Hi, our biggest customer, an appliance manufacturer, wants a simple round robot vacuum cleaner from us to sell under its own labels. It's for people in flats who have crumbs and pet hair to deal with every day. They'll take 100,000 a year and reopen the price every year, so aim for €50 in parts and labour.

It has to get under sofas and between chair legs, so no more than 100 mm high and 360 mm across, and it must get itself out of any corner it drives into. Keep it under 3 kg. We've promised 1,500 Pa of suction, 90 minutes on a charge, at least 0.2 m/s and a dust bin of 0.5 L or more. It will meet hard floors, short carpet and 8 mm door strips. It should sweep right up to the skirting, not fall down stairs and not mark furniture. The owner empties the bin and clears hair from the main brush without tools. The top gets wiped and has things put on it, so it mustn't scratch easily, and it needs a clock and three keys. A jammed brush or wheel mustn't overheat; IEC 60335-2-2 applies.

It must use the customer's 14.4 V, 2.6 Ah lithium pack, 70 x 37 x 37 mm, and their dock. The dock gives 19 V at 0.6 A through two sprung contacts 64 mm apart, which press upward 50 mm behind the robot's nose and work between 10 and 13 mm above the floor. Their adapter has a 5.5 x 2.1 mm plug and should fit too. As you know, we mould plastics and assemble by hand. We have no two-shot presses and won't be buying any.

The designer's answer:

Positions are from the robot's centre on the floor: x right, y forward, z up.

**What the rooms ask of the drive and the pack**

1. **Loads.** I design for 2.5 kg, or 24.5 N. If the caster takes a quarter and the brush unit rests partly on the floor, each drive wheel carries about 8.5 N. With a 34 mm wheel radius, an 8 mm strip needs 8.5 N × √(34² − 26²) mm = 0.19 N m per wheel. Carpet drag of 15% of the weight needs 0.06 N m.
2. **Energy.** The pack holds 14.4 × 2.6 = 37.4 Wh. Over 90 minutes that allows 25 W, so I budget a mean of 23 W.

**Turning on the spot in a corner**

3. **Wheels on the cross diameter**, 223 mm apart, with one caster 120 mm ahead. An axle 40 mm further back would leave more room in front, but the nose would then swing at 166 + 40 = 206 mm, outside even the 180 mm radius allowed. The pack, side brush motors and bumper sit ahead of the axle and keep the caster loaded against the bin behind it.
4. **Motor on the arm's pivot, not on the axle.** With its encoder the motor is 39 mm long. On the axle it would reach in to about x = 65, where the brush unit already is. So it lies 55 mm ahead, and the arm is also the gear case.
   - Three spur stages give 56:1, so 4,200 rpm becomes 75 rpm, or 0.27 m/s.
   - The drive is rated at 0.15 N m. A current limit of 0.53 A caps it at 0.45 N m, which covers the door strip.
   - At that cap the last pinion's teeth carry 24.5 N: 24.5 / (4.6 × 0.8 × 0.245) = 27 MPa, against a yield of about 60 MPa for acetal. At the rated torque it is 9 MPa, against about 25 MPa in fatigue.
   - With the whole robot on one wheel, the bronze bush carries about 43 N, or 43 / (8 × 3.4) = 1.6 MPa.
5. **Sprung arms.** Each wheel can drop 22 mm. A long tension spring presses it down with about 7.5 N × 33/55 = 4.5 N. Rated drive torque adds 0.15 / 0.055 = 2.7 N. The sum stays below the 8.5 N wheel load, so driving on the flat doesn't lift the body off its stops. A switch under each arm reports a lifted robot.

**Getting dirt off the floor and into half a litre**

6. **Two rollers, one motor.** Two 28 × 150 mm rollers turn against each other. The 12 W brushed motor gives 16 mN m at 7,000 rpm. Through 5.7:1 that is 0.09 N m, against 0.06 N m needed. A motor for each roller would add 84 g and a second driver, and the price rules that out.
7. **A floating brush deck.** It hinges 55 mm ahead of the axle and follows the floor 4 mm up and 2 mm down under its own weight. Its throat passes a collar with a 0.4 mm gap, because a rubbing seal would hold the deck up. The gap leaks: 163 × 0.4 = 65 mm², about 8% of the throat's area.
8. **Bin at the rear.** The alternative is a bin over the deck, lifted out of the top. Even at the 100 mm limit that leaves about 44 mm of height, so 0.5 L would cover 114 cm² where the fan and display belong. The rear bin gives 149 cm² × 4.2 cm = 0.62 L, less 0.06 L for the filter's well. A sprung latch with a finger hole frees it.
9. **Fan behind the filter.** Air runs through the throat, bin, mesh, pleated filter, bin lid and an 8 mm high duct to the fan, then out through floor louvres and three small wall holes at the left rear. The dust stays in the bin and off the blades. A rubber flap shuts the bin's mouth when the fan stops.

**Walls, stairs and door strips**

10. **Bumper.** It has 4 mm of travel and trips after 1.3 mm. The remaining 2.7 mm lasts 10 ms at full speed, too short to stop in, so a soft buffer stands 1.2 mm proud to take the touch. Six infrared pairs behind a dark window look for obstacles first.
11. **Stairs.** Three cliff sensors look down along the front. I left out rear ones for cost, and the louvres, power switch and spring posts take their room. A robot that backs blindly out of corners can then fall on someone down the stairs, so the controller lets this one back only over floor that it has just crossed, which it knows from the wheel encoders and gyroscope.
   - Turning on the spot swings the tyres through 111.5 + 8 = 120 mm round the centre. The robot keeps that much crossed floor behind its axle, and after each start or lift it drives 120 mm forward before it turns or backs. If it can't, it stops and the display shows a fault.
   - Put on the dock by hand, it has crossed no floor. It backs 200 mm and turns, which takes 200 + 120 = 320 mm behind its axle, so the manual keeps the dock 1 m from stairs.
12. **Strips.** The floor pan clears 12 mm. Skids ahead of the caster and ramps on the brush guard are shaped for a 10 mm step.
13. **Skirting.** Side brushes of 72 mm radius at x = ±95 reach x = 167, 7 mm past the bumper's side.

**A top that can be wiped**

14. **Glass disc, 297 × 3 mm.** Painted ABS would be lighter but scratches, and even under a hard clear coat it marks sooner than glass. The glass costs 0.52 kg, a fifth of the robot. Its ink is non-conductive, so springs under it work as touch keys.

**Materials and moulds at 100,000 a year**

15. **ABS for covers and structure**, 2.2 mm thick where it shows and mostly 2 mm or less elsewhere, with 0.6° of draft on most walls. It is cheap, paints well and takes thread-forming screws.
16. **Acetal and nylon for what slides.** Most gear meshes pair the two. Journals run directly in acetal covers, which saves bushes.
17. **Soft on hard without two-shot presses.** Tyres and roller vanes are TPE, moulded over finished wheels and cores that are laid into a second mould by hand.
18. **Few tools.** The arm cover is symmetrical, so one mould serves both sides.

**Making**

- Moulded: chassis (one slide, for the intake), shell, bumper, bin, ducts, arms, gears, deck and guard. The shell, bumper and bin fascia are painted; the hard clear coat that they need isn't in the model yet.
- Sawn from extruded tube: roller cores.
- Die-cut: foam gaskets, tapes, floor blade, intake flap.
- Wire and metal: coiled springs, bent guard wires, a headed caster stem, stamped and nickelled charging plates.
- Bought: motors, fan, battery, switches, charging jack, cliff sensors, filters, glass, bristle tufts, bronze bushes, pins and screws.
- Boards: main board over the battery, display board under the glass, sensor strip in the bumper.

**Assembly, mostly from above, by hand**

1. Build the wheel modules and the brush drive; grease and close their gear cases.
2. Into the chassis: cliff sensors, charging plates, power switch, caster, side brush motors.
3. Lower in the deck, glue on the throat collar, then fit the wheel modules with caps and springs.
4. Screw down the fan with its duct, then the exhaust duct.
5. Hang the bumper on its two posts.
6. Fit the main board, set in the rear insets with the charging jack, and plug in the leads. Those that pass a wheel lie in clips behind the well's wall, with slack at the arms, deck and bumper.
7. Slide in the bin, plug in the display and screw on the shell from below.
8. From below: battery and door, rollers, guard, side brushes.

**Service.** The brush guard pulls off its four hooks, and the rollers slide 6 mm to the left and come out. The caster roller also pulls out. The battery door and side brushes need a screwdriver.

**Check against the brief**

- Height 100 mm: met, 88 mm.
- Width 360 mm: met, 320 mm across and 324 mm from buffer to tail. The side brushes' bristles reach further but bend.
- Under 3 kg: met on an estimate of 2.5 kg; to be weighed.
- Out of corners: missed if the robot is set down less than 120 mm short of one, as it then stops there with a fault. The manual asks for more clear floor ahead, but that doesn't meet the brief: it takes rear cliff sensors, for which the chassis must make room, or the buyer's agreement, which I have yet to ask for. Otherwise to be tested. The nose swings 6 mm wider than the sides, so the robot backs off and turns away from a side wall.
- 1,500 Pa: missed at the floor. It is the fan's rating, and the throat's leak and the filters take their share, so a stronger, dearer fan is needed, sized by a test with the brush opening sealed, as the trade measures suction; over the open gap under the guard, the pack couldn't feed a fan that holds 1,500 Pa. The model that follows lacks the stronger fan, which holds up its release.
- 90 minutes: missed at full power. 37.4 Wh / 23 W gives 98 minutes, but fan and roller motor alone take at least 27 W at full rating, which leaves 83 at most, and fewer with the stronger fan. The controller slows the fan on hard floors, which it tells from carpet by the roller motor's current, to hold the 23 W mean. What that leaves the fan, after the rollers, wheels, side brushes and boards, has to be worked out and then tested, and I have to ask the buyer whether 1,500 Pa on carpet alone will do.
- 0.2 m/s: met, 0.27 m/s.
- Bin 0.5 L: met, 0.56 L.
- 8 mm strips: torque is enough, 0.45 N m against 0.19; grip to be tested. Square on, the wheels need a friction coefficient of 21.9 / 26 = 0.84, so if they slip, the tyres need deeper treads.
- Hard floor and short carpet: to be tested.
- Skirting: met in reach, 7 mm past the side.
- Stairs: to be tested, forward and in reverse. Reversing keeps to floor just crossed, but a slipping wheel can lead the robot off it, so the test must include slip. When it backs off the dock after being put there by hand, only the manual's 1 m keeps it from stairs. That stays open too, and needs the same rear sensors.
- Furniture marks: to be tested.
- Bin and main brush without tools: met.
- Scratch-resistant top: met on the glass; the painted rim round it would scratch if left bare. It needs a hard clear coat, which the model lacks so far; this adds a step to the painting and is still to be scratch-tested on painted ABS.
- Clock and three keys: met.
- Jams and IEC 60335-2-2: to be tested. The wheels are current-limited and the roller motor has a 1.1 A resettable fuse. The side brushes' drivers have shunts, by which the controller cuts a stall.
- Pack, dock and plug: met. The plates lie 64 mm apart, 11.5 mm up, over the contacts. The pack has a space of 73 x 39 x 39 mm, the jack is 5.5 x 2.1 mm, and the charger gives 0.55 A × 16.8 V = 9.2 W from the dock's 11.4 W.
- 100,000 a year: not shown. The processes suit it, but press hours, mould cavities and the time for overmoulding and assembly by hand have to be worked out.
- €50: not costed, which has to be done before release. One roller motor, brushed drives, the shared cover mould and bush-free journals serve it; the stronger fan and the clear coat add to the cost.

One more open point: the gear cases have only a lip and grease against dust, and a running test in dust and hair must show whether their journals need seals. One more trade-off: the glass is heavy.

design.py (build123d, millimetres) builds the pieces and their assembly, and ends with product, the parts list, where each made piece names the folder of its shop programs. Its other words: bodies: what moves as one, the first standing still; joins: how the copies of a body hold; joints: a tree, each at 0 in the pose drawn; stops: copies that meet at the end of a range; couples: gears, screws, belts and cables; followers: pushed along until they touch; rolls: how it runs on the floor; springs: their two ends; cables: drawn only; order: each copy with the way it comes from, and how far; show: about six seconds of the product at work; along: threaded on before the wire is fixed; limbs: a latch, tab or flap that bends as part of its piece; yearly: how many are made in a year; spec: the ratings, loads, sizes and flows of such a product; drives: what moves each axis. Part 1 of 4:

FILE: design.py
"""Round robot vacuum cleaner: 320 across, 88 high. Forward is +y, the floor is z = 0."""

import math
from functools import cache

from build123d import *


# Mouldings
WALL = 2
SKIN = 2.2  # walls that show
RIB = 1.4
DRAFT = 0.6
SCREW, SMALL_SCREW = 2.9, 2.2  # thread-forming, ISO 7049
PILOT = 0.8  # of the screw's diameter
PIN_D = 2  # ISO 2338
PRESS, PIN_PRESS = 0.06, 0.02  # the lighter one for steel pins that are trapped or knurled
SLIP = 0.2  # play of a part in its pocket
LEAD_IN = 0.4  # chamfer of bores and shaft ends

# Body
FLOOR_Z = 12
FLOOR_TOP = FLOOR_Z + WALL
SEAM_Z = 19.5  # black base to blue shell
REAR_R, REAR_TOP_R = 158, 157
REAR_END_Y = -4
RIM_Z, RIM_INNER_R = 86.5, 152.8
GROOVE_Z = 83
INNER_R, INNER_Y, SHOULDER_Z = 150.5, 3.5, 80  # the wall behind the bumper
INNER_END_Y, SKIRT_Z = 30, 74
DISC_R, DISC_Z, DISC_T = 148.5, 84, 3
PLINTH_R = 146
CEILING_Z = DISC_Z - WALL
TAPE_R, TAPE_T, TAPE_BED, TAPE_ARC, TAPE_TURNS = (116, 130), 0.5, 0.35, 80, (0, 90, 180, 270)
SHELL_POSTS = [(104, -90), (142, -28), (60, 72)]  # and their mirror images
TOWER_Z = 50
INSET_TURN, INSET_W, INSET_TOP, INSET_CORNER = 62.5, 49, 42, 5  # turned from the rear
VENT_SIDE, VENT_PITCH, VENT_X, VENT_Z = 3.5, 6.5, -8.5, 23.5
JACK_Z, JACK_FACE = 30, 155
ROCKER_AT, ROCKER_Z = (106, -64), 18
TAIL_SKID_X, TAIL_SKID_Y, TAIL_SKID_Z = 86, (-103, -85), 10  # take the tail as the nose climbs

# Bumper
BUMPER_R, BUMPER_Y, BUMPER_END_Y = 160, 2.5, 5.5
BUMPER_BOTTOM, HEIGHT = 15, 88
BUMPER_LIP_R = 153.5
CHIN_R, CHIN_Y, CREASE_Z = BUMPER_R, 5, 34.5  # the lower band stands forward and fades out at the ends
BAND_END = 12  # degrees from the cross axis
WINDOW_Z = (42, 63)
BUFFER_Z, BUFFER_PROUD, BUFFER_SUNK, BUFFER_BEVEL = (16, 29.5), 1.2, 0.8, 0.6
RETAINER_INNER_R, RETAINER_SCREW_R, RETAINER_ANGLES = 152, 155, (30, 70, 110, 150)
BUMP_TRAVEL = 4
TONGUE_AT, TONGUE_W, TONGUE_Z, SLEEVE_D = (60, 128), 16, 24, 6
TONGUE_T, TONGUE_GAP = 2.35, 3.1  # at its tip; the gap under the sleeve's flange leaves room for its draft over the whole stroke
BUMP_SPRING_X, BUMP_SPRING_Y, BUMP_SPRING_Z, BUMP_SPRING_D = 28, (136, 157), 26, 6
BUMP_SWITCH_AT = (43, 131, 25)
END_LUG_X, END_LUG_Y, END_LEDGE_AT = 154.4, (10, 18), (141, 35.5)  # guide the bumper's ends, which swing 2 to either side
MULLIONS_X, STRIP_Z, STRIP_R, STRIP_END = (32, 96), 50, (145, 157), 28
EYE_ANGLES, BEACON_ANGLE = (147, 121, 97, 83, 59, 33), 90  # infrared pairs, left to right, and the two dock receivers
HOOD_R, HOOD_PITCH, HOOD_H, HOOD_T = (148.2, BUMPER_R - SKIN - 0.1), 8, 8.6, 1.2

# Detector switch, which trips 0.8 in and then runs on
SWITCH_L, SWITCH_W, SWITCH_H, PLUNGER_OUT, PLUNGER_TRAVEL = 13.3, 5.3, 7, 4.3, 4
BUMP_GAP, LIFT_STROKE = 0.5, 3.4  # a hit on the flank trips it when the bumper's end has swung in by 1.5

# Gear cases, from the motor's face outward
CASE_FLOOR, CASE_DEPTH, COVER_T = 2.2, 11.8, 1.8
GEAR_START, GEAR_END = 2.9, 11.4
SHIFT, BACKLASH = 0.3, 0.14  # in modules
GEAR_PIN_L, GEAR_PIN_Z = 14, 1
JOURNAL_D = 8

# Wheel modules, about the axle: x forward, y up, z outboard
TYRE_D, TYRE_W, WHEEL_X, RIM_D, TREADS = 68, 16, 111.5, 60, 24
AXLE_Z = TYRE_D / 2
ARM_X = 121.5
WHEEL_STAGES = [(0.5, 12, 44), (0.6, 12, 48), (0.8, 12, 46)]  # module, pinion, wheel: 56 to 1
WHEEL_SPANS = [m * (a + b) / 2 for m, a, b in WHEEL_STAGES]
PIVOT_Y = sum(WHEEL_SPANS)
WHEEL_PINS = [(PIVOT_Y - WHEEL_SPANS[0], 0), (WHEEL_SPANS[2], 0)]
WHEEL_PLANE = 7.9  # between the two planes of gears
ARM_R, SLEEVE_R, SLEEVE_L = 21.5, 14.5, 29.5
ARM_EARS = [(38, 19.2), (38, -19.2), (-16.7, 16.7), (-16.7, -16.7)]
DROP = 24  # degrees: 22 mm at the axle
LEVER_H, LEVER_T = 33, 2.8
WHEEL_SPRING_D, WHEEL_SPRING_X, SPRING_POST_Y, SPRING_PEG_D = 7, ARM_X + CASE_DEPTH - LEVER_T / 2, -41, 4
SPRING_HOOKS_Y = (SPRING_POST_Y - SPRING_PEG_D / 2 - 0.45, PIVOT_Y + 2.35)
LIFT_SWITCH_AT, LIFT_LEAD_X = (129.4, -27.5), 124.4
LIFT_STOP_Z = FLOOR_TOP + SWITCH_H + PLUNGER_OUT - LIFT_STROKE
SADDLES_X, SADDLE_Y, SADDLE_HORN_Z = (94.5, 118.5), (39.5, 73), 29.5
PEG_TOP = 77
FENCE_X, FENCE_Z, WELL_X = (98.7, 100.9), 47, 97.8  # the wheel well's wall, and the leads that run behind it
LEAD_SLOT, DROP_LEAD_Z = 1.8, (17, 30)
CAP_SCREWS, CAP_RIBS_X = [(108, 75.5), (98.5, 35.5), (76, 64)], (94, 103, 119)
BUSH_D, BUSH_L, BUSH_Z = 11, 4, -2.3
HEX_AF, HEX_END = 6.5, -11
WHEEL_MOTOR_D, WHEEL_MOTOR_L, WHEEL_MOTOR_HOLES, WHEEL_MOTOR_BOSS, WHEEL_MOTOR_THREAD = 24.4, 30.8, 17, (6.4, 1.7), 2.6  # 370 frame

# Brush deck
ROLLER_D, ROLLER_Y, ROLLER_L, CORE_D, SQUARE = 28, 15, 150, 12, 5.5
ROLLER_Z = ROLLER_D / 2
VANE_T, VANE_SWEEP, VANE_HUB_D = 1.4, 3.5, 15
DECK_X, DECK_Y, DECK_RIM_Z, DECK_TOP = (-94, 78), (-35, 33), 6, 31.5
THROAT_W, THROAT_Z, THROAT_FLANGE_Z = 68, (29.5, 42), (18.5, 53.5)
THROAT_R, THROAT_GAP, COLLAR_W = 91.5, 0.4, 3.5  # flange and collar are arcs about the pivot, and don't touch
DECK_PIVOT_Z, DECK_ARM_X, TRUNNION_D = 30.8, 72, 6
FLOAT, SAG = 4.2, 2  # degrees: the rollers ride on the floor, and follow it 4 mm up and 2 mm down
DECK_LUG_X, DECK_LUG_Z, DECK_RIBS_X = 71, 29.4, (-45, -15, 15, 45)
DECK_SCREWS, DECK_BOSS_Z = [(68, 2), (68, -12)], 40
END_CAP_X, END_CAP_L, END_CAP_W = -77, 8, 12
GUARD_LATCH_X, GUARD_CATCH_Z, GUARD_LEDGE, GUARD_ARM = 58, 19, 0.9, (12, 1.7)
WIRE_X, WIRE_Y, WIRE_D = 25, 29, 1
RAMPS_X, RAMP_TIPS_Y, RAMP_Z, RAMP_SLOT = (36, 76), (-44, 44), 10.5, (3.6, 19)  # lead the deck onto a 10 mm step, forward and in reverse
BLADE_Y, BLADE_Z, FLAP_LEAN = -30.5, (0, 9), 1
BRUSH_CASE_X = 78.5
BRUSH_FIRST = (0.5, 12, 48)
BRUSH_MODULE, BRUSH_SMALL, IDLER_TEETH, ROLLER_TEETH = 0.8, 14, 26, 20  # 5.7 to 1 in all
BRUSH_PLANE = 6.3
IDLER_HUB_D = 6.5  # wider than the boss that it runs on, which leaves a free rim for the gate
BRUSH_MOTOR_AT, BRUSH_MOTOR_D, BRUSH_MOTOR_L, BRUSH_MOTOR_HOLES, BRUSH_MOTOR_BOSS, BRUSH_MOTOR_THREAD = (24, 33.5), 27.7, 38, 16, (10, 2), 3.6  # 385 frame
BRUSH_CASE_SCREWS = [(0, -7.4), (-9, 34.6), (28.3, 16)]

# Side brushes, caster, floor sensors, battery
SIDE_AT, SIDE_TURN, SIDE_MOTOR_OFFSET, SIDE_LUGS, SIDE_LUG_H = (95, 95), 168, 25, [(10, 18.5), (10, -18.5)], 8
SIDE_Z, SIDE_WELL_R, SIDE_SQUARE, SIDE_SHAFT_END, SIDE_THREAD = 21, 12.5, 6, 13.5, 8  # the hub runs in a well, under its gearmotor
SIDE_HUB_R, SIDE_HUB_Z, SIDE_BRUSH_R, SIDE_POSE = 11.5, (8.6, SIDE_Z - WALL - 0.6), 72, 55  # the tips sweep 7 past the bumper's side
TUFT_D, TUFT_ROOT, TUFT_TILT = 2.5, (5.5, 12.8), 20  # unbent, the tips would reach 11 below the floor
CASTER_Y, CASTER_TRAIL, CASTER_D, CASTER_W = 120, 6, 18, 14
CASTER_WELL_R, CASTER_ROOF_Z, CASTER_BOSS_Z, STEM_D, STEM_END, CASTER_THROAT = 16.5, 24, 32, 4, 19, 1.6
CASTER_PIN_L, PIN_STOP_X, FINGER_T, FINGER_L, FINGER_SLIT = 20, 11.8, 1.7, 7, 0.8
SKID_X, SKID_Y, SKID_Z = 12.5, (132.5, 146), 4  # lift the caster onto a 10 mm step
CLIFF_R, CLIFF_ANGLES, CLIFF_SIZE = 143, (35.5, 90, 144.5), (16, 6, 11)
PLATE_AT, PLATE_W, PLATE_L, PLATE_T, PLATE_TAB = (32, 114), 15, 18, 0.5, (5, 8)
BATTERY_SIZE, BATTERY_Y, BATTERY_ROOF_Z, BATTERY_POCKET = (70, 37, 37), 65.5, 53, 11  # four 18650 cells, two by two; a pocket for the lead ahead of them
BATTERY_WELL, DOOR_Y = (BATTERY_SIZE[0] + 3, BATTERY_SIZE[1] + 2 + BATTERY_POCKET), BATTERY_Y + BATTERY_POCKET / 2
DOOR_W, DOOR_L, DOOR_SCREW_X = 98, BATTERY_WELL[1] + 5, 43.5

# Air path
BAY_X, BAY_WALL_Y, BAY_WALL_Z, BAY_SIDE_Z, RAIL_X = 90, (-42, -39.6), 62, 54, 82
INTAKE_Z = (29, 47)
FAN_AT, FAN_D, FAN_H, FAN_INLET_D, FAN_SCREW_R, FAN_GAP = (-68, 12), 58, 22, 30, 22, 1.4
SNOUT_W, SNOUT_L, FAN_Z = 17, 32, BAY_WALL_Z - FAN_GAP
DUCT_T, DUCT_TOP, DUCT_MOUTH_W, DUCT_MOUTH_Y = 1.6, 71.8, 66, -44.8
DUCT_POSTS = [(47, -42.6), (-47, -42.6), (-60, 47)]
EXHAUST_Z, EXHAUST_R, EXHAUST_POST, EXHAUST_GAP = (FAN_Z - FAN_H, 58.4), 153.9, (-115.5, -88), 2.1
CHIMNEY_X, CHIMNEY_Y = -96, (-83.5, -54)
LOUVRES, LOUVRE_PITCH, LOUVRE_T, LOUVRE_H = 4, 5.5, 1.4, 3  # 45 degree slats, which turn the air to the rear

# Bin
BAY_ANGLE, BAY_TOP = 43.2, 74.3  # the opening in the rear wall, to each side
FASCIA_Z, FASCIA_LINE_Z, BIN_TRAVEL = (18.5, 73.7), 31, 125
BIN_X, BIN_FRONT_Y, BIN_R, BIN_Z = 88, -47.5, 147, (18, 62)
RAIL_END_Y, GUIDE_X, GUIDE_END_Y, BIN_LEAD = -103, 45, -137.5, (5, 3)  # ramps lead the bin onto its rails and under its guides
TRAY_Z, TRAY_TAB, FILTER_SIZE, FILTER_Y, FILTER_TAB = BIN_Z[1], (8, 20), (120, 46, 8), -88, (16, 6.5)
SEAL_W, SEAL_H, SEAL_GAP = 3, 2, 2.2  # foam collars of the tray and the filter
LID_SEAL_W, LID_SEAL_T, LID_X, LID_Z = 4, 1.5, BIN_X - 1.2, TRAY_Z + DUCT_T + 1
CATCH_Y, CATCH_W, CATCH_X, CATCH_Z, BEAD = -106.5, 11, BIN_X + 1.5, (56, 60), (6, 1.1)  # the lid's two catches
FLAP_Z, FLAP_T, FLAP_OPEN = (INTAKE_Z[0] - 2, 53), 0.5, 60
HINGE_Y, HINGE_Z, HINGE_X, KNUCKLE_R, CLIP_GAP = -44.8, 65, (56, 66), 2.4, 1.6
LATCH_W, LATCH_Z, LATCH_T, LATCH_TRAVEL = 30, (40, FASCIA_Z[1] - WALL), 1.6, 5.2
GRIP_W, GRIP_Z, SILL_Z = 24, (49, 69), 51  # the finger hole
HOOK_W, HOOK_Y, HOOK_TOP = 14, -150.9, BAY_TOP + 2.5
LATCH_SEAT_Z, LATCH_SPRING_D, LATCH_SPRING_Y = 33, 5, -150.4

# Boards
BOARD_T = 1.6
MAIN_SIZE, MAIN_Y, MAIN_Z = (104, 84), 84, 62
MAIN_HOLES = [(-31, -21), (31, -21), (-46, 30), (46, 30)]
DISPLAY_SIZE, DISPLAY_Y, DISPLAY_Z = (78, 62), 6, 76.6
DISPLAY_HOLES = [(x, y) for x in (-35, 35) for y in (-27, 27)]
MASK_W, MASK_Y = 58, (-19, 21)
SOCKET_X, SOCKET_Y, BATTERY_SOCKET = 47, 37, (-25, 5.5)  # on the main board
SOCKETS = {
    **{f"{hand} {name}": (side * SOCKET_X, y) for hand, side in (("left", -1), ("right", 1)) for name, y in (("cliff", 21.5), ("brush", 13.3), ("drop", -7.5), ("wheel", -19))},
    **{name: (x, SOCKET_Y) for name, x in (("left bump", -37.5), ("plates", -29), ("middle cliff", -19.5), ("strip", -3), ("right bump", 37.5))},
    **{name: (x, -SOCKET_Y) for name, x in (("fan", -22), ("display", 0), ("rollers", 22))},
    "switch": (-SOCKET_X, 3),
    "jack": (SOCKET_X, 3),
}
DISPLAY_SOCKET, STRIP_SOCKET = (35, 9), (149.2, 110)  # x and y; radius and angle

# The clock and keys that shine through the disc
DIGITS_X, DIGIT_Y, DIGIT_W, DIGIT_H = (-17.5, -7.5, 7.5, 17.5), 10, 6, 13
KEYS_X, KEY_Y, KEY_D = (-22, 0, 22), -12, 8

SIDES = (-1, 1)
ALONG_X = Plane.YZ  # sketch x is y, sketch y is z
ALONG_Y = Plane.XZ  # sketch y is z; heights run toward -y


# ---------------------------------------------------------------- outlines


def rect(x0, x1, y0, y1, r=0):
    face = Face.make_rect(abs(x1 - x0), abs(y1 - y0), Plane(((x0 + x1) / 2, (y0 + y1) / 2, 0)))
    return face.fillet_2d(r, face.vertices()) if r else face


def oblong(w, h, at=(0, 0), r=0):
    return rect(at[0] - w / 2, at[0] + w / 2, at[1] - h / 2, at[1] + h / 2, r)


def disc(d, at=(0, 0)):
    return Face(Wire.make_circle(d / 2, Plane((*at, 0))))


def discs(d, places):
    return [disc(d, at) for at in places]


def outline(*corners):
    """A polygon; a third number at a corner rounds it."""
    face = Face(Wire.make_polygon([c[:2] for c in corners]))
    for x, y, r in (c for c in corners if len(c) == 3):
        face = face.fillet_2d(r, [face.vertices().sort_by_distance((x, y, 0))[0]])
    return face


def polar(r, angle, about=(0, 0)):
    return about[0] + r * math.cos(math.radians(angle)), about[1] + r * math.sin(math.radians(angle))


def bearing(a, b):
    return math.degrees(math.atan2(b[1] - a[1], b[0] - a[0]))


def hull(*circles):
    """A band stretched round circles (place, radius), listed counter-clockwise."""
    pairs = list(zip(circles, circles[1:] + circles[:1]))
    ways = [bearing(a, b) - math.degrees(math.acos((ra - rb) / math.dist(a, b))) for (a, ra), (b, rb) in pairs]
    edges = []
    for ((a, ra), (b, rb)), way, onward in zip(pairs, ways, ways[1:] + ways[:1]):
        edges.append(Edge.make_line(polar(ra, way, a), polar(rb, way, b)))
        edges.append(Edge.make_three_point_arc(*(polar(rb, way + (onward - way) % 360 * k / 2, b) for k in range(3))))
    return Face(Wire(edges))


def slot(a, b, d):
    return hull((a, d / 2), (b, d / 2))


def hexagon(across_flats):
    return outline(*(polar(across_flats / math.sqrt(3), 60 * k) for k in range(6)))


def both(*faces):
    """The outlines and their mirror images on the left."""
    return [f for face in faces for f in (face, face.mirror(Plane.YZ))]


def paired(*places):
    return [(side * x, y) for x, y in places for side in SIDES]


def teeth(module, count, shift=0):
    """Involute spur gear, 20 degrees, with a tooth on +x."""
    pitch_r, pressure = module * count / 2, math.radians(20)
    base, tip, root = pitch_r * math.cos(pressure), pitch_r + module * (1 + shift), pitch_r - module * (1.25 - shift)
    involute = lambda r: math.sqrt(max(r / base, 1) ** 2 - 1) - math.acos(min(base / r, 1))
    half = lambda r: math.degrees((math.pi / 2 + 2 * shift * math.tan(pressure) - BACKLASH / 2) / count + involute(pitch_r) - involute(r))
    start, step, edges = max(base, root), 360 / count, []
    flank = [start, start + 0.4 * (tip - start), tip]
    for middle in (k * step for k in range(count)):
        rising, falling = ([polar(r, middle + way * half(r)) for r in flank] for way in SIDES)
        foot, heel, onward = polar(root, middle - half(start)), polar(root, middle + half(start)), polar(root, middle + step - half(start))
        edges += [Edge.make_three_point_arc(*rising), Edge.make_line(rising[-1], falling[-1]), Edge.make_three_point_arc(*falling[::-1]), Edge.make_line(heel, onward)]
        if start > root:
            edges += [Edge.make_line(foot, rising[0]), Edge.make_line(falling[0], heel)]
    return Face(Wire(edges))


def meshed(driver_at, driver_teeth, driver_turn, at, count):
    """The turn at which a gear's gap takes the driver's tooth."""
    line = bearing(driver_at, at)
    return (line + 180 + 180 / count - (driver_turn - line) * driver_teeth / count) % (360 / count)


def crossing(a, ra, b, rb):
    """The place ra from a and rb from b, left of the line from a to b."""
    span = math.dist(a, b)
    return polar(ra, bearing(a, b) + math.degrees(math.acos((ra**2 + span**2 - rb**2) / (2 * ra * span))), a)


# ---------------------------------------------------------------- features


def prism(face, start, end, draft=DRAFT, on=Plane.XY):
    """An extrusion that is true to its outline at start and narrows toward end (widens, if the draft is negative)."""
    solid = Solid.extrude(Pos(0, 0, start) * face.face(), (0, 0, end - start))
    if draft:
        walls = [f for f in solid.faces() if abs(f.normal_at().Z) < 0.5]
        solid = solid.draft(walls, Plane((0, 0, start), z_dir=(0, 0, end - start)), draft)
    return on.location * solid


def turned(*corners, at=(0, 0), start=-90, arc=360, on=Plane.XY):
    """A section (radius, height) revolved about the vertical through at."""
    section = Pos(*at) * Rot(0, 0, start) * Plane.XZ.location * outline(*corners)
    return on.location * Solid.revolve(section, arc, Axis((*at, 0), (0, 0, 1)))


def listed(faces):
    return faces if isinstance(faces, list) else [faces]


def pad(faces, start, end, draft=DRAFT, on=Plane.XY):
    add([prism(face, start, end, draft, on) for face in listed(faces)])


def pocket(faces, start, end, draft=DRAFT, on=Plane.XY):
    remove(*(prism(face, start, end, draft, on) for face in listed(faces)))


def remove(*solids):
    add(list(solids), mode=Mode.SUBTRACT)


def keep(solid):
    add(solid, mode=Mode.INTERSECT)


def bosses(places, foot, top, screw=SCREW):
    pad(discs(2.2 * screw, places), top, foot, -DRAFT)


def pilots(places, mouth, floor, screw=SCREW):
    pocket(discs(PILOT * screw, places), mouth, floor)


def countersinks(places, d, mouth, way, size=LEAD_IN, flats=0.1):
    """Lead-ins of bores that run that way (1 or -1) from their mouths, and of flats that stand so far into them."""
    depth = way * (size + flats)
    remove(*(turned((0, mouth), (d / 2 + size, mouth), (d / 2 - flats, mouth + depth), (0, mouth + depth), at=at, start=30) for at in places))


def pointed(d, end, way, size=LEAD_IN):
    """The lead-in of a shaft, so wide across its flats, that runs that way from its end."""
    remove(turned((d / 2 - size - 0.1, end - way * 0.1), (d * 0.72, end - way * 0.1), (d * 0.72, end + way * (d * 0.22 + size)), start=30))


def lean(height):
    """How far a drafted wall leans over that height."""
    return height * math.tan(math.radians(DRAFT))


def on_wall(y, foot, way, thickness=0):
    """The place of a gasket on a drafted wall that stands on that foot and looks that way along y."""
    return Pos(0, y, foot) * Rot(way * DRAFT, 0, 0) * Pos(0, thickness * (way > 0), -foot) * ALONG_Y.location


IDLER_Y = BRUSH_MODULE * IDLER_TEETH / 2
IDLER_RISE = math.sqrt((BRUSH_MODULE * (IDLER_TEETH + ROLLER_TEETH) / 2) ** 2 - (ROLLER_Y - IDLER_Y) ** 2)
ROLLER_GEARS = [(ROLLER_Y, 0), (-ROLLER_Y, 0)]
IDLERS = [(IDLER_Y, IDLER_RISE), (-IDLER_Y, IDLER_RISE)]
REDUCER_AT = crossing(IDLERS[0], BRUSH_MODULE * (IDLER_TEETH + BRUSH_SMALL) / 2, BRUSH_MOTOR_AT, BRUSH_FIRST[0] * sum(BRUSH_FIRST[1:]) / 2)
BRUSH_PINS = [REDUCER_AT, *IDLERS]
BRUSH_MOTOR_SCREWS = [(BRUSH_MOTOR_AT[0], BRUSH_MOTOR_AT[1] + way * BRUSH_MOTOR_HOLES / 2) for way in SIDES]
WHEEL_MOTOR_SCREWS = [(PIVOT_Y, way * WHEEL_MOTOR_HOLES / 2) for way in SIDES]
FAN_TURNS = (30, 150, 270)
FAN_SCREWS = [polar(FAN_SCREW_R, angle, FAN_AT) for angle in FAN_TURNS]
RETAINER_SCREWS = [polar(RETAINER_SCREW_R, angle, (0, CHIN_Y)) for angle in RETAINER_ANGLES]
SIDE_PLACES = [Pos(side * SIDE_AT[0], SIDE_AT[1], SIDE_Z) * Rot(0, 0, 90 + side * (SIDE_TURN - 90)) for side in SIDES]
SIDE_SCREWS = [tuple((place * Pos(*lug)).position)[:2] for place in SIDE_PLACES for lug in SIDE_LUGS]
CLIFF_PLACES = [Rot(0, 0, angle - 90) * Pos(0, CLIFF_R) for angle in CLIFF_ANGLES]
MAIN_POSTS = [(x, MAIN_Y + y) for x, y in MAIN_HOLES]
DISPLAY_POSTS = [(x, DISPLAY_Y + y) for x, y in DISPLAY_HOLES]
DOOR_SCREWS = paired((DOOR_SCREW_X, DOOR_Y))
DECK_PIVOT = (PIVOT_Y, DECK_PIVOT_Z)
COLLAR_PLACE = on_wall(BAY_WALL_Y[1], FLOOR_TOP, 1)
SNOUT_X, SNOUT_Y = (FAN_AT[0] - FAN_D / 2, FAN_AT[0] - FAN_D / 2 + SNOUT_W), FAN_AT[1] - SNOUT_L


def sleeve_radius(x):
    """The wheel arm's motor sleeve, which is its pivot, at that distance from the middle."""
    return SLEEVE_R - lean(ARM_X - x)


# ---------------------------------------------------------------- chassis and outer covers


def intake_outline(grow=0):
    return rect(-THROAT_W / 2 - grow, THROAT_W / 2 + grow, INTAKE_Z[0] - grow, INTAKE_Z[1] + grow, 5 + grow)


def bin_ramps(x, end, z, way):
    """Lead-ins at the rear ends of a pair of ribs, whose roots lie that way (1 or -1) from the face that the bin slides on."""
    length, rise = BIN_LEAD
    for side in SIDES:
        pocket(outline((end, z), (end + length, z), (end, z + way * rise)), side * (x - WALL), side * (x + WALL), 0, ALONG_X)


def chimney_outline(inset):
    """The foot of the exhaust duct, over the louvres."""
    return (rect(-200, CHIMNEY_X - inset, CHIMNEY_Y[0] + inset, CHIMNEY_Y[1] - inset) & disc(2 * (EXHAUST_R - inset))).face()


def louvre_slats():
    """Where the middle of each slat meets the underside."""
    return [CHIMNEY_Y[0] + 2.4 + k * LOUVRE_PITCH for k in range(LOUVRES + 1)]


@cache
def dish_core():
    """All that lies above the middle of the dish's wall."""
    floor = FLOOR_Z + WALL / 2
    rear = turned((0, floor), (150.8, floor), (156.4, 15.7), (156.9, SEAM_Z + 1), (0, SEAM_Z + 1), start=90) & prism(rect(-200, 200, -200, REAR_END_Y - 1), 30, 0, 0)
    return turned((0, floor), (146.6, floor), (149.3, 15.9), (149.5, SEAM_Z + 1), (0, SEAM_Z + 1)) + rear + prism(oblong(400, 400), SEAM_Z, 120, 0)


@cache
def make_chassis():
    front_r, (wall_back, wall_front), well_wall_z = INNER_R - 0.2, BAY_WALL_Y, AXLE_Z
    (battery_w, battery_l), door = BATTERY_WELL, (0, DOOR_Y)
    lug_stop_z = DECK_LUG_Z - (PIVOT_Y - wall_back) * math.tan(math.radians(SAG))
    switch_x, switch_y, switch_z = BUMP_SWITCH_AT
    cradle_z = BUMP_SPRING_Z - BUMP_SPRING_D / 2
    spring_posts, caster = paired((WHEEL_SPRING_X, SPRING_POST_Y)), (0, CASTER_Y)
    spring_z = AXLE_Z + LEVER_H
    flare = lambda r, off=0: polar(r, BAY_ANGLE + 0.1 + off - 90)
    with BuildPart() as chassis:
        # Dish: wider behind the bumper's ends, where its black edge shows
        add(turned((0, FLOOR_Z), (147, FLOOR_Z), (front_r, 15.5), (front_r, SEAM_Z), (0, SEAM_Z)))
        add(turned((0, FLOOR_Z), (151, FLOOR_Z), (REAR_R - 0.6, 15, 1.5), (REAR_R, SEAM_Z), (0, SEAM_Z), start=90) & prism(rect(-200, 200, -200, REAR_END_Y), SEAM_Z, 0))
        remove(turned((0, FLOOR_TOP), (146.2, FLOOR_TOP), (front_r - WALL, 16.3), (front_r - WALL, 21), (0, 21)))
        remove(turned((0, FLOOR_TOP), (150.5, FLOOR_TOP), (155.3, 16.3), (REAR_R - SKIN, 21), (0, 21), start=90) & prism(rect(-200, 200, -200, REAR_END_Y - WALL), 22, 0))

        # Bin bay and wheel wells
        pad(rect(-BAY_X - 2.4, BAY_X + 2.4, wall_back, wall_front), FLOOR_TOP, BAY_WALL_Z)
        pad(both(outline((BAY_X, -41), (BAY_X + 2.4, -41), (BAY_X + 2.4, -101.6), flare(143.4, 1), flare(152.6, 0.95), flare(152.6), flare(144), (BAY_X, -103.8))), FLOOR_TOP, BAY_SIDE_Z)
        pad(both(rect(BAY_X, 147, wall_back, wall_front), rect(*FENCE_X, -41, 36)), FLOOR_TOP, well_wall_z)
        pad([*both(rect(*FENCE_X, -31, 28)), rect(95.7, FENCE_X[0] + 1, -30, -26)], FLOOR_TOP, FENCE_Z)
        pad(rect(-95.7, -FENCE_X[0] - 1, -30, -26), FLOOR_TOP, well_wall_z)
        pocket(both(rect(WELL_X - 0.8, FENCE_X[0] + 0.25, -44, -24)), DROP_LEAD_Z[1] - LEAD_SLOT / 2, FENCE_Z + 1, -DRAFT)  # slots that clip the leads, out of the tyre's reach
        pocket(both(oblong(LEAD_SLOT, 6, (LIFT_LEAD_X, -41))), DROP_LEAD_Z[0] - LEAD_SLOT / 2, well_wall_z + 1, -DRAFT)
        pocket(rect(-BAY_X - 3, SNOUT_X[1] - 3, -49, wall_front + 1), EXHAUST_Z[0], BAY_WALL_Z + 1, -DRAFT)
        for x, top in ((THROAT_W / 3, INTAKE_Z[0] - COLLAR_W - 0.1), (THROAT_W / 2 + COLLAR_W + 1.1, INTAKE_Z[0] + 8)):  # locate the throat's collar
            pad(both(oblong(RIB, 3, (x, wall_front))), FLOOR_TOP, top)
        pad(both(rect(RAIL_X, RAIL_X + WALL, -41, RAIL_END_Y)), FLOOR_TOP, BIN_Z[0])
        bin_ramps(RAIL_X + WALL / 2, RAIL_END_Y, BIN_Z[0], -1)
        pad(both(rect(78, 80, -41, BIN_FRONT_Y + 0.3)), FLOOR_TOP, 26)

        # Saddles of the wheel arms and the deck
        pad(both(*(rect(x - 1.2, x + 1.2, *SADDLE_Y) for x in SADDLES_X), rect(DECK_ARM_X + 0.3, DECK_ARM_X + 3, 48, 63)), FLOOR_TOP, AXLE_Z)
        pad(both(rect(*SADDLES_X, SADDLE_Y[0], SADDLE_Y[0] + 1.6), rect(*SADDLES_X, SADDLE_Y[1] - 1.6, SADDLE_Y[1])), FLOOR_TOP, SADDLE_HORN_Z)
        add([prism(guide, FLOOR_Z, AXLE_Z + 3) & dish_core() for guide in both(rect(ARM_X + CASE_DEPTH + COVER_T + 0.5, 138, 52.5, 58.5))])
        for x in SADDLES_X:
            for side in SIDES:
                pocket(disc(2 * sleeve_radius(x) + 0.3, (PIVOT_Y, AXLE_Z + 0.1)), side * (x - 2), side * (x + 2), 0, ALONG_X)
        pocket(both(*(rect(x - 2, x + 2, SADDLE_Y[0] - 0.2, PIVOT_Y) for x in SADDLES_X)), SADDLE_HORN_Z, 40, 0)
        for side in SIDES:
            pocket(slot((PIVOT_Y, DECK_PIVOT_Z + 0.1), (PIVOT_Y, 45), TRUNNION_D + 0.3), side * DECK_ARM_X, side * (DECK_ARM_X + 4), 0, ALONG_X)
        pocket(both(oblong(9, 6, (DECK_LUG_X, -41))), lug_stop_z, 70, -DRAFT)
        pocket(both(*(oblong(RAMP_SLOT[0], 4, (x, -41)) for x in RAMPS_X)), FLOOR_Z - 1, RAMP_SLOT[1])

        # Ribs on the floor, skids under it, lugs for the bumper's ends
        skid = outline((SKID_Y[0], FLOOR_Z + 0.5), (SKID_Y[0] + 0.2, SKID_Z), (SKID_Y[0] + 1.5, SKID_Z), (SKID_Y[1], FLOOR_Z), (SKID_Y[1], FLOOR_Z + 0.5))
        add([prism(skid, -20, 20, 0, ALONG_X) & prism(plan, FLOOR_Z + 1, 0) for plan in both(oblong(WALL, 40, (SKID_X, SKID_Y[0])))])
        tail = outline((TAIL_SKID_Y[0], FLOOR_Z), (TAIL_SKID_Y[0] + 4, TAIL_SKID_Z, 3), (TAIL_SKID_Y[1] - 6, TAIL_SKID_Z, 3), (TAIL_SKID_Y[1], FLOOR_Z))
        for side in SIDES:
            pad(tail, side * (TAIL_SKID_X - 1.2), side * (TAIL_SKID_X + 1.2), 0, ALONG_X)
        pad(both(rect(front_r - 2.5, END_LUG_X, *END_LUG_Y)), SEAM_Z, BUMPER_BOTTOM + 0.3)
        ribs = both(rect(51, 74, 56, 57.4), rect(51, 79, 78, 79.4))
        pad([*ribs, rect(91, 128, -81.4, -80), rect(-94, 94, 40.2, 41.6)], FLOOR_TOP, FLOOR_TOP + 4, 0)

        # Wells, towers and bosses
        pad(oblong(DOOR_W + 4.4, DOOR_L + 4.4, door, 6), FLOOR_TOP, FLOOR_TOP + WALL)
        pad(oblong(battery_w + 4, battery_l + 4, door, 5), FLOOR_TOP, BATTERY_ROOF_Z + WALL)
        pad(disc(2 * CASTER_WELL_R + 4, caster), FLOOR_TOP, CASTER_ROOF_Z + WALL)
        pad(disc(STEM_D + 4.4, caster), CASTER_ROOF_Z + WALL, CASTER_BOSS_Z)
        pad(discs(2 * SIDE_WELL_R + 4, paired(SIDE_AT)), FLOOR_TOP, SIDE_Z)
        pad(oblong(23, 29, ROCKER_AT, 4), FLOOR_TOP, ROCKER_Z + 1.6)
        pad(discs(11, paired(*SHELL_POSTS)), FLOOR_TOP, TOWER_Z + 1.5)
        pad(discs(8.4, DUCT_POSTS + MAIN_POSTS[2:]), BAY_WALL_Z - 10, FLOOR_Z, -DRAFT)
        bosses(DUCT_POSTS + MAIN_POSTS[2:], BAY_WALL_Z - 10, BAY_WALL_Z)
        bosses(MAIN_POSTS[:2], BATTERY_ROOF_Z + WALL, MAIN_Z)
        pad(discs(11, spring_posts), FLOOR_TOP, spring_z - WHEEL_SPRING_D / 2 - 0.2)
        pad(discs(SPRING_PEG_D + 2 * lean(4), spring_posts), spring_z - 4, PEG_TOP)
        bosses(paired(*CAP_SCREWS), FLOOR_TOP, AXLE_Z)
        pad(both(oblong(4, 3, (CAP_SCREWS[1][0], SADDLE_Y[0] - 0.7))), FLOOR_TOP, SADDLE_HORN_Z - 0.5)  # ties the rear boss to the saddles
        bosses(SIDE_SCREWS, FLOOR_TOP, SIDE_Z + SIDE_LUG_H)
        bosses([EXHAUST_POST], FLOOR_TOP, EXHAUST_Z[0])
        bosses(DOOR_SCREWS, FLOOR_TOP + WALL, 22, SMALL_SCREW)
        bosses(paired(TONGUE_AT), FLOOR_TOP, TONGUE_Z)
        pad(both(oblong(TONGUE_W, RIB, TONGUE_AT), oblong(RIB, 16, (TONGUE_AT[0], TONGUE_AT[1] + 2))), FLOOR_TOP, TONGUE_Z)

        # Pockets for switches, springs and cliff sensors; tabs that locate the shell and back the insets
        pad(both(oblong(SWITCH_L + 2.8, SWITCH_W + 2.8, LIFT_SWITCH_AT)), FLOOR_TOP, LIFT_STOP_Z)
        pad(both(oblong(SWITCH_L + 3.2, SWITCH_H + 3.2, (switch_x, switch_y + SWITCH_H / 2))), FLOOR_TOP, switch_z + 2)
        pad(both(rect(BUMP_SPRING_X - 5, BUMP_SPRING_X + 5, BUMP_SPRING_Y[0] - WALL, BUMP_SPRING_Y[0] + 7)), FLOOR_TOP, BUMP_SPRING_Z + 4)
        pad([place * oblong(CLIFF_SIZE[0] + 3, CLIFF_SIZE[1] + 3) for place in CLIFF_PLACES], FLOOR_TOP, SEAM_Z)
        add([prism(Rot(0, 0, side * turn) * rect(-0.7, 0.7, -149, -155.65), FLOOR_Z, SEAM_Z + 3) & dish_core() for side in SIDES for turn in (48, 76, 85)])
        pad([Rot(0, 0, side * (INSET_TURN + off)) * rect(-0.8, 0.8, -149, -154.3) for side in SIDES for off in (-7.5, 7.5)], FLOOR_TOP, SEAM_Z + 8)
        pocket(both(oblong(SWITCH_L + SLIP, SWITCH_W + SLIP, LIFT_SWITCH_AT)), FLOOR_TOP, 30, -DRAFT)
        pocket(both(oblong(2.4, 4, (LIFT_LEAD_X, LIFT_SWITCH_AT[1] - SWITCH_W / 2))), FLOOR_TOP + 1.6, 30, 0)
        pocket(both(oblong(SWITCH_L + SLIP, SWITCH_H + SLIP, (switch_x, switch_y + (SWITCH_H + SLIP) / 2)), oblong(7, SWITCH_H + 6, (switch_x, switch_y + SWITCH_H / 2))), switch_z - SWITCH_W / 2, 35, -DRAFT)
        pocket(both(oblong(SWITCH_L - 2, SWITCH_H - 1.6, (switch_x, switch_y + SWITCH_H / 2))), switch_z, FLOOR_TOP)
        pocket(both(rect(BUMP_SPRING_X - 3.3, BUMP_SPRING_X + 3.3, BUMP_SPRING_Y[0], BUMP_SPRING_Y[0] + 9)), cradle_z - 0.1, 35, -DRAFT)
        pocket(both(rect(BUMP_SPRING_X - 3, BUMP_SPRING_X + 3, BUMP_SPRING_Y[0] + 0.3, BUMP_SPRING_Y[0] + 5.4)), cradle_z, FLOOR_TOP)
        pocket([place * oblong(CLIFF_SIZE[0] + SLIP, CLIFF_SIZE[1] + SLIP) for place in CLIFF_PLACES], FLOOR_TOP, 30, -DRAFT)

        # Openings in the floor
        bay = [(RAIL_X, wall_back), (RAIL_X, -103.8), (BAY_X, -103.8), flare(144), flare(170), (100, -170)]
        pocket(outline(*bay, *((-x, y) for x, y in bay[::-1])), FLOOR_Z - 1, FLOOR_TOP, 0)
        pocket(outline(flare(144), flare(170), (100, -170), (-100, -170), *((-x, y) for x, y in (flare(170), flare(144)))), FLOOR_TOP, 25, 0)
        pocket(outline((-95.6, wall_front), (95.6, wall_front), (95.6, 31), (88, 37.5), (-88, 37.5), (-94, 35), (-95.6, 35)), FLOOR_Z - 1, FLOOR_TOP, 0)
        pocket(both(outline((101, -36, 3), (121.3, -36, 3), (121.3, -21.5), (138, -21.5, 3), (138, 51.5, 3), (120.5, 51.5), (120.5, SADDLE_Y[0] - 0.2), (102, SADDLE_Y[0] - 0.2, 2), (102, 32), (101, 30))), FLOOR_Z - 1, FLOOR_TOP + 0.5, 0)
        pocket(discs(12.4, paired(SIDE_AT)), SIDE_Z - WALL - 1, SIDE_Z + 1, 0)
        pocket([place * oblong(12, 4, r=1) for place in CLIFF_PLACES], FLOOR_Z - 1, FLOOR_TOP + 1, 0)
        pocket([slot((127, y), (141 + (y + 49) * 0.45, y), 2.4) for y in range(-49, -66, -4)], FLOOR_Z - 1, FLOOR_TOP + 1, 0)
        pad(chimney_outline(RIB + 0.3), FLOOR_TOP, FLOOR_Z + LOUVRE_H, 0)  # locates the exhaust duct
        for y in louvre_slats()[:-1]:
            back, front = y + LOUVRE_T / 2, y + LOUVRE_PITCH - LOUVRE_T / 2
            gap = outline((back, FLOOR_Z), (front, FLOOR_Z), (front + LOUVRE_H, FLOOR_Z + LOUVRE_H), (back + LOUVRE_H, FLOOR_Z + LOUVRE_H))
            remove(prism(gap, -200, 0, 0, ALONG_X) & prism(chimney_outline(3), 0, 20, 0))
        pocket(both(*(oblong(PLATE_TAB[0] - PRESS, PLATE_T + 0.5, (PLATE_AT[0], PLATE_AT[1] + way * (PLATE_L - PLATE_T) / 2)) for way in SIDES)), FLOOR_Z - 1, FLOOR_TOP + 1, 0)
        pocket(intake_outline(), -wall_front - 1, -wall_back + 1, 0, ALONG_Y)

        # Wells and towers are cored from below
        pocket(oblong(DOOR_W + 0.4, DOOR_L + 0.4, door, 4.2), FLOOR_Z, FLOOR_TOP, 0)
        pocket(oblong(battery_w, battery_l, door, 3), FLOOR_TOP, BATTERY_ROOF_Z)
        pad(both(oblong(3.5, 1.2, (battery_w / 2 - 1.25, BATTERY_Y + BATTERY_SIZE[1] / 2 + 1.5))), FLOOR_TOP + 6, BATTERY_ROOF_Z + 0.5, -DRAFT)  # keep the pack out of the pocket
        pocket(oblong(15, 12, (BATTERY_SOCKET[0], MAIN_Y + BATTERY_SOCKET[1]), 1), BATTERY_ROOF_Z - 1, BATTERY_ROOF_Z + 3, 0)  # for a JST VH plug
        pocket(discs(2 * SIDE_WELL_R, paired(SIDE_AT)), FLOOR_Z, SIDE_Z - WALL)
        pocket(disc(2 * CASTER_WELL_R, caster), FLOOR_Z, CASTER_ROOF_Z)
        pocket(disc(STEM_D + 0.1, caster), CASTER_ROOF_Z, CASTER_BOSS_Z + 1, -DRAFT)
        pocket(oblong(19, 25, ROCKER_AT, 2), FLOOR_Z, ROCKER_Z)
        pocket(oblong(12.9, 19.2, ROCKER_AT), ROCKER_Z - 1, ROCKER_Z + 3, 0)
        pocket(discs(7.4, paired(*SHELL_POSTS)), FLOOR_Z, TOWER_Z - WALL)
        pocket(discs(6.8, paired(*SHELL_POSTS)), TOWER_Z, TOWER_Z + 2, -10)
        pocket(discs(SCREW + 0.5, paired(*SHELL_POSTS)), TOWER_Z - 3, TOWER_Z + 1, 0)
        pocket(discs(5.6, DUCT_POSTS + MAIN_POSTS[2:]), FLOOR_Z, BAY_WALL_Z - 12)
        pocket(discs(7, spring_posts), FLOOR_Z, spring_z - 6)
        pilots(DUCT_POSTS + MAIN_POSTS[2:], BAY_WALL_Z, BAY_WALL_Z - 10)
        pilots(MAIN_POSTS[:2], MAIN_Z, BATTERY_ROOF_Z - 1)
        pocket(discs(3.4, paired(*CAP_SCREWS)), FLOOR_Z, AXLE_Z - 11)
        pilots(paired(*CAP_SCREWS), AXLE_Z, AXLE_Z - 9)
        pocket(discs(3.4, SIDE_SCREWS), FLOOR_Z, SIDE_Z + SIDE_LUG_H - 11)
        pilots(SIDE_SCREWS, SIDE_Z + SIDE_LUG_H, SIDE_Z + SIDE_LUG_H - 9)
        pocket(disc(3.4, EXHAUST_POST), FLOOR_Z, EXHAUST_Z[0] - 11)
        pilots([EXHAUST_POST], EXHAUST_Z[0], EXHAUST_Z[0] - 9)
        countersinks([caster], STEM_D + 0.3, CASTER_BOSS_Z, -1, 0.3)
        pilots(paired(TONGUE_AT), TONGUE_Z, FLOOR_TOP)
        pilots(DOOR_SCREWS, FLOOR_TOP, 20.5, SMALL_SCREW)
    return chassis.part


def rear_radius(z):
    return REAR_R + (REAR_TOP_R - REAR_R) * (z - SEAM_Z) / (RIM_Z - SEAM_Z)


def rear_wall(inside, outside, low, high, **sweep):
    """A layer of the rear wall's cone, measured in from its skin."""
    return turned(*((rear_radius(z) - depth, z) for depth, z in ((inside, low), (outside, low), (outside, high), (inside, high))), **(sweep or {"start": 90}))


def inset_outline(grow=0, bottom=SEAM_Z):
    half, top = INSET_W / 2 + grow, INSET_TOP + grow
    return outline((-half - (SEAM_Z - bottom) * 0.03, bottom), (half + (SEAM_Z - bottom) * 0.03, bottom), (half - 0.7, top, INSET_CORNER + grow), (-half + 0.7, top, INSET_CORNER + grow))


def shell_openings():
    front = prism(rect(-200, 200, INNER_END_Y, 200), SEAM_Z - 1, SKIRT_Z, 2)
    bay = prism(outline(*(polar(r, side * (BAY_ANGLE + 0.15) - 90) for r, side in ((140, -1), (270, -1), (270, 1), (140, 1)))), SEAM_Z - 1, BAY_TOP)
    return [front, bay, *(Rot(0, 0, side * INSET_TURN) * prism(inset_outline(0.15, SEAM_Z - 1), 148, 165, 0, ALONG_Y) for side in SIDES)]

@cache
def make_shell():
    front, posts, pegs = (0, INNER_Y), paired(*SHELL_POSTS), paired((WHEEL_SPRING_X, SPRING_POST_Y))
    under, room_r = SHOULDER_Z - WALL, PLINTH_R - WALL
    foot_r, guide_z = INNER_R + 0.35, DUCT_TOP + DUCT_T + 0.3
    with BuildPart() as shell:
        # Rear wall with its rounded rim and groove, inner front wall, plinth for the disc
        rear = turned((0, SEAM_Z), (REAR_R, SEAM_Z), (REAR_TOP_R, RIM_Z, 2.8), (RIM_INNER_R, RIM_Z, 1.2), (RIM_INNER_R - 0.2, GROOVE_Z), (0, GROOVE_Z), start=90)
        add(rear & prism(rect(-200, 200, -200, REAR_END_Y + 0.3), SEAM_Z, HEIGHT))
        add(turned((0, SEAM_Z), (foot_r, SEAM_Z), (INNER_R - 0.3, SHOULDER_Z, 2), (0, SHOULDER_Z), at=front))
        pad(disc(2 * PLINTH_R), SHOULDER_Z - 1, DISC_Z)
        remove(turned((0, SEAM_Z), (REAR_R - SKIN, SEAM_Z), (rear_radius(GROOVE_Z) - SKIN, GROOVE_Z - WALL), (0, GROOVE_Z - WALL), start=90) & prism(rect(-200, 200, -200, REAR_END_Y - WALL), SEAM_Z, HEIGHT))
        remove(turned((0, SEAM_Z), (foot_r - WALL, SEAM_Z), (INNER_R - 0.3 - WALL, under), (0, under), at=front))
        pocket(disc(2 * room_r), under - 1, CEILING_Z)

        # Open behind the bumper, over the bin, and for the two insets
        remove(*shell_openings())

        # Posts, ribs, the bin's upper guides and the wheel arms' upper stops
        pad([Rot(0, 0, angle) * rect(48, room_r + 1, -0.6, 0.6) for angle in range(15, 360, 30)] + [disc(98) - disc(95.6)], CEILING_Z, CEILING_Z - 3)
        pad(both(rect(GUIDE_X - RIB / 2, GUIDE_X + RIB / 2, -52, GUIDE_END_Y)), CEILING_Z, guide_z)
        bin_ramps(GUIDE_X, GUIDE_END_Y, guide_z, 1)
        pad(both(oblong(2, 16, (124.6, 0)), oblong(5.6, 1.8, (124.6, 0))), CEILING_Z, AXLE_Z + ARM_R - 0.05)
        pad(discs(8, pegs), CEILING_Z, PEG_TOP - 4)  # these prop the suspension springs' pegs
        pocket(discs(SPRING_PEG_D + 1.6, pegs), PEG_TOP - 4, PEG_TOP - 3, 38)
        pocket(discs(SPRING_PEG_D + 0.1, pegs), PEG_TOP - 4, CEILING_Z)
        bosses(posts, CEILING_Z - 2.5, TOWER_Z)
        pad(discs(8, posts), CEILING_Z, TOWER_Z + 9)
        pocket(discs(4.6, posts), DISC_Z, TOWER_Z + 11.5)
        pilots(posts, TOWER_Z, TOWER_Z + 10)

        # Beds for the disc's tapes, window and bosses for the display
        pocket(disc(2 * TAPE_R[1] + 1) - disc(2 * TAPE_R[0] - 1), DISC_Z - TAPE_BED, DISC_Z + 1, 0)
        bosses(DISPLAY_POSTS, CEILING_Z, DISPLAY_Z + BOARD_T, SMALL_SCREW)
        pocket(discs(PILOT * SMALL_SCREW, DISPLAY_POSTS), DISPLAY_Z + BOARD_T, DISC_Z + 1)
        pocket(rect(-MASK_W / 2 - 0.2, MASK_W / 2 + 0.2, MASK_Y[0] - 0.2, MASK_Y[1] + 0.2, 2.2), CEILING_Z - 1, DISC_Z + 1, 0)
    return shell.part


@cache
def make_top_disc():
    with BuildPart() as glass:
        Cylinder(DISC_R, DISC_T, align=(Align.CENTER, Align.CENTER, Align.MIN))
        chamfer(glass.edges().group_by(Axis.Z)[-1], 0.7)
    return glass.part


@cache
def make_disc_tape():
    with BuildPart() as tape:
        add(turned((TAPE_R[0], 0), (TAPE_R[1], 0), (TAPE_R[1], TAPE_T), (TAPE_R[0], TAPE_T), start=-TAPE_ARC / 2, arc=TAPE_ARC))
    return tape.part


def inset_panel():
    """Flush with the rear wall, with a flange behind it; drawn at the rear."""
    add(rear_wall(SKIN + 0.1, 0, SEAM_Z, 50) & prism(inset_outline(), 145, 165, 0, ALONG_Y))
    add(rear_wall(SKIN + 1.4, SKIN + 0.05, SEAM_Z, 50) & prism(inset_outline(2.5), 145, 165, 0, ALONG_Y))


@cache
def make_vent_inset():
    with BuildPart() as inset:
        inset_panel()
        pocket([oblong(VENT_SIDE, VENT_SIDE, (VENT_X + k * VENT_PITCH, VENT_Z)) for k in (-1, 0, 1)], 145, 165, 0, ALONG_Y)
    return inset.part


@cache
def make_jack_inset():
    with BuildPart() as inset:
        inset_panel()
        pad(disc(17, (0, JACK_Z)), JACK_FACE + 1, JACK_FACE - WALL, 0, ALONG_Y)
        pocket(disc(13, (0, JACK_Z)), JACK_FACE, 165, 0, ALONG_Y)
        pocket(disc(8.2, (0, JACK_Z)), 145, 165, 0, ALONG_Y)
    return inset.part


# ---------------------------------------------------------------- bumper


def band(r, centre_y, low, high, inside, outside, splay=0.05):
    """A strip of the bumper's wall between the bands' ends, rounded at its upper corners; its edges splay outward."""
    section = [(r - inside, low + inside * splay), (r + outside, low - outside * splay), (r + outside, high + outside * splay), (r - inside, high - inside * splay)]
    strip = turned(*section, at=(0, centre_y), start=BAND_END, arc=180 - 2 * BAND_END)
    corners = strip.edges().filter_by(GeomType.LINE).sort_by(Axis.Z)[-2:]
    return strip.fillet(0.19 * (high - low), corners)


def ring(r0, r1, centre_y):
    return prism(disc(2 * r1, (0, centre_y)) - disc(2 * r0, (0, centre_y)), 0, HEIGHT, 0)


def bumper_room():
    upper_r, lower_r = BUMPER_R - SKIN, CHIN_R - SKIN
    upper = turned((0, 0), (upper_r, 0), (upper_r, HEIGHT - 4, 1.8), (BUMPER_LIP_R, HEIGHT - 3), (BUMPER_LIP_R, HEIGHT + 30), (0, HEIGHT + 30), at=(0, BUMPER_Y))
    return upper + turned((0, 0), (lower_r, 0), (lower_r, CREASE_Z - 0.8), (lower_r - 5, CREASE_Z + 5.2), (0, CREASE_Z + 5.2), at=(0, CHIN_Y))


def tongue_slots():
    """They widen forward, so that the bumper centres itself at rest and floats sideways when it is hit."""
    x, y = TONGUE_AT
    return both(hull(((x, y + 0.15), SLEEVE_D / 2 + 0.15), ((x, y + BUMP_TRAVEL - 0.65), SLEEVE_D / 2 + 0.65)))


@cache
def make_bumper():
    outside = BUMPER_R + 8
    with BuildPart() as bumper:
        add(turned((150, BUMPER_BOTTOM), (BUMPER_R, BUMPER_BOTTOM), (BUMPER_R, HEIGHT, 4.5), (BUMPER_LIP_R, HEIGHT, 1.6), (BUMPER_LIP_R, 60), (150, 60), at=(0, BUMPER_Y)))
        add(turned((150, BUMPER_BOTTOM), (CHIN_R, BUMPER_BOTTOM), (CHIN_R, CREASE_Z), (CHIN_R - 5, CREASE_Z + 6), (150, CREASE_Z + 6), at=(0, CHIN_Y)))
        pocket(rect(-200, 200, -200, BUMPER_END_Y), 0, 100, 0)
        remove(bumper_room())
        remove(band(BUMPER_R, BUMPER_Y, *WINDOW_Z, SKIN + 1, 1), band(CHIN_R, CHIN_Y, *BUFFER_Z, BUFFER_SUNK, 2))
        pocket(rect(-3.5, 3.5, WINDOW_Z[1] - 1, WINDOW_Z[1] + 0.2), -BUMPER_R + 5, -outside, 0, ALONG_Y)  # clears the window's gate

        # Inside, all along the pull: tongues, end ledges, strikers, spring seats, screw blocks, ribs for the sensor board
        low_wall = prism(disc(2 * CHIN_R - 2 * SKIN + 1.2, (0, CHIN_Y)), 0, CREASE_Z - 1, 0)
        inward = lambda face, tip: prism(face, -tip, -outside, -DRAFT, ALONG_Y) & low_wall
        add([inward(face, TONGUE_AT[1] - 6) for face in both(rect(TONGUE_AT[0] - TONGUE_W / 2, TONGUE_AT[0] + TONGUE_W / 2, TONGUE_Z + 0.2, TONGUE_Z + 0.2 + TONGUE_T))])
        rails = [rect(TONGUE_AT[0] + way * (TONGUE_W / 2 - 0.4), TONGUE_AT[0] + way * (TONGUE_W / 2 - 2), TONGUE_Z + 1, TONGUE_Z + 7) for way in SIDES]
        add([inward(face, TONGUE_AT[1] - 5) for face in both(*rails)])
        add([inward(face, END_LEDGE_AT[1]) for face in both(rect(END_LEDGE_AT[0], CHIN_R, SEAM_Z + 0.4, SEAM_Z + 0.4 + RIB))])
        striker_y = BUMP_SWITCH_AT[1] + SWITCH_H + PLUNGER_OUT + BUMP_GAP
        add([inward(face, striker_y) for face in both(oblong(6, 2.4, BUMP_SWITCH_AT[::2]))])
        add([inward(face, BUMP_SPRING_Y[1]) for face in both(oblong(BUMP_SPRING_D + 1, RIB, (BUMP_SPRING_X, BUMP_SPRING_Z)), oblong(RIB, BUMP_SPRING_D + 1, (BUMP_SPRING_X, BUMP_SPRING_Z)))])
        add([inward(face, BUMP_SPRING_Y[1] - 4) for face in both(disc(3.6, (BUMP_SPRING_X, BUMP_SPRING_Z)))])
        add([inward(rect(x - 2.3, x + 2.3, BUMPER_BOTTOM - 1, BUMPER_BOTTOM + 7), y - 2.3) for x, y in RETAINER_SCREWS])
        pocket(rect(-200, 200, 0, 200), 0, BUMPER_BOTTOM, 0)
        high_wall = prism(disc(2 * BUMPER_R - 2 * SKIN, (0, BUMPER_Y)), 0, HEIGHT, 0)
        for x in MULLIONS_X:
            tip = BUMPER_Y + math.sqrt(STRIP_R[1] ** 2 - x**2) - 4.5
            ribs = [prism(face, -tip, -outside, -DRAFT, ALONG_Y) & high_wall for face in both(rect(x - 0.9, x + 0.9, WINDOW_Z[0] - 3, WINDOW_Z[1] + 4))]
            add(ribs)
        pocket(disc(2 * STRIP_R[1], (0, BUMPER_Y)), STRIP_Z, STRIP_Z + BOARD_T + 0.15, 0)
        pocket(tongue_slots(), TONGUE_Z - 1, TONGUE_Z + 4, 0)
        pilots(RETAINER_SCREWS, BUMPER_BOTTOM, BUMPER_BOTTOM + 8, SMALL_SCREW)
    return bumper.part


@cache
def make_window():
    with BuildPart() as window:
        add(band(BUMPER_R, BUMPER_Y, *WINDOW_Z, SKIN + 1, 1))
        keep(ring(BUMPER_R - SKIN, BUMPER_R, BUMPER_Y))
    return window.part


@cache
def make_buffer():
    with BuildPart() as buffer:
        add(band(CHIN_R, CHIN_Y, *BUFFER_Z, BUFFER_SUNK, 2))
        keep(ring(150, CHIN_R + BUFFER_PROUD, CHIN_Y))
        skin = buffer.faces().filter_by(GeomType.CYLINDER).sort_by(SortBy.AREA)[-1]
        chamfer(skin.edges(), BUFFER_BEVEL)
    return buffer.part


@cache
def make_sensor_hood():
    """Three black fins and a roof, close up to the window: no light passes from one cell to the other."""
    half = HOOD_PITCH + HOOD_T / 2
    with BuildPart() as hood:
        pad(rect(-half - 0.1, half + 0.1, HOOD_R[0] - 0.1, HOOD_R[1] + 1), HOOD_H, HOOD_H + HOOD_T, 0)
        keep(prism(disc(2 * HOOD_R[1]), 0, 20, 0))
        for x in (-HOOD_PITCH, 0, HOOD_PITCH):
            pad(rect(x - HOOD_T / 2, x + HOOD_T / 2, HOOD_R[0], math.sqrt(HOOD_R[1] ** 2 - (abs(x) + 3) ** 2)), HOOD_H, 0)
    return hood.part


@cache
def make_retainer():
    with BuildPart() as retainer:
        add(turned((RETAINER_INNER_R, FLOOR_Z), (CHIN_R - 0.1, FLOOR_Z, 1.5), (CHIN_R, BUMPER_BOTTOM), (RETAINER_INNER_R, BUMPER_BOTTOM), at=(0, CHIN_Y)))
        pocket(rect(-200, 200, -200, BUMPER_END_Y), 0, 20, 0)
        pocket(rect(-5.5, 5.5, CHIN_Y + CHIN_R - 2.7, CHIN_Y + CHIN_R - 0.3), BUMPER_BOTTOM - 0.6, 20, 0)  # clears the bumper's gate
        pocket(discs(4.6, RETAINER_SCREWS), FLOOR_Z, BUMPER_BOTTOM - RIB, 0)
        pocket(discs(SMALL_SCREW + 0.4, RETAINER_SCREWS), FLOOR_Z, BUMPER_BOTTOM, 0)
    return retainer.part


@cache
def make_sleeve():
    with BuildPart() as sleeve:
        pad(disc(SLEEVE_D), 0, TONGUE_GAP, 0)
        pad(disc(SLEEVE_D + 4), TONGUE_GAP, TONGUE_GAP + RIB, 0)
        pocket(disc(SCREW + 0.3), 0, 5, 0)
    return sleeve.part


# ---------------------------------------------------------------- dust bin


def bin_outline(inset=0, half=BIN_X):
    return (disc(2 * (BIN_R - inset)) & rect(inset - half, half - inset, BIN_FRONT_Y - inset, -200)).face()
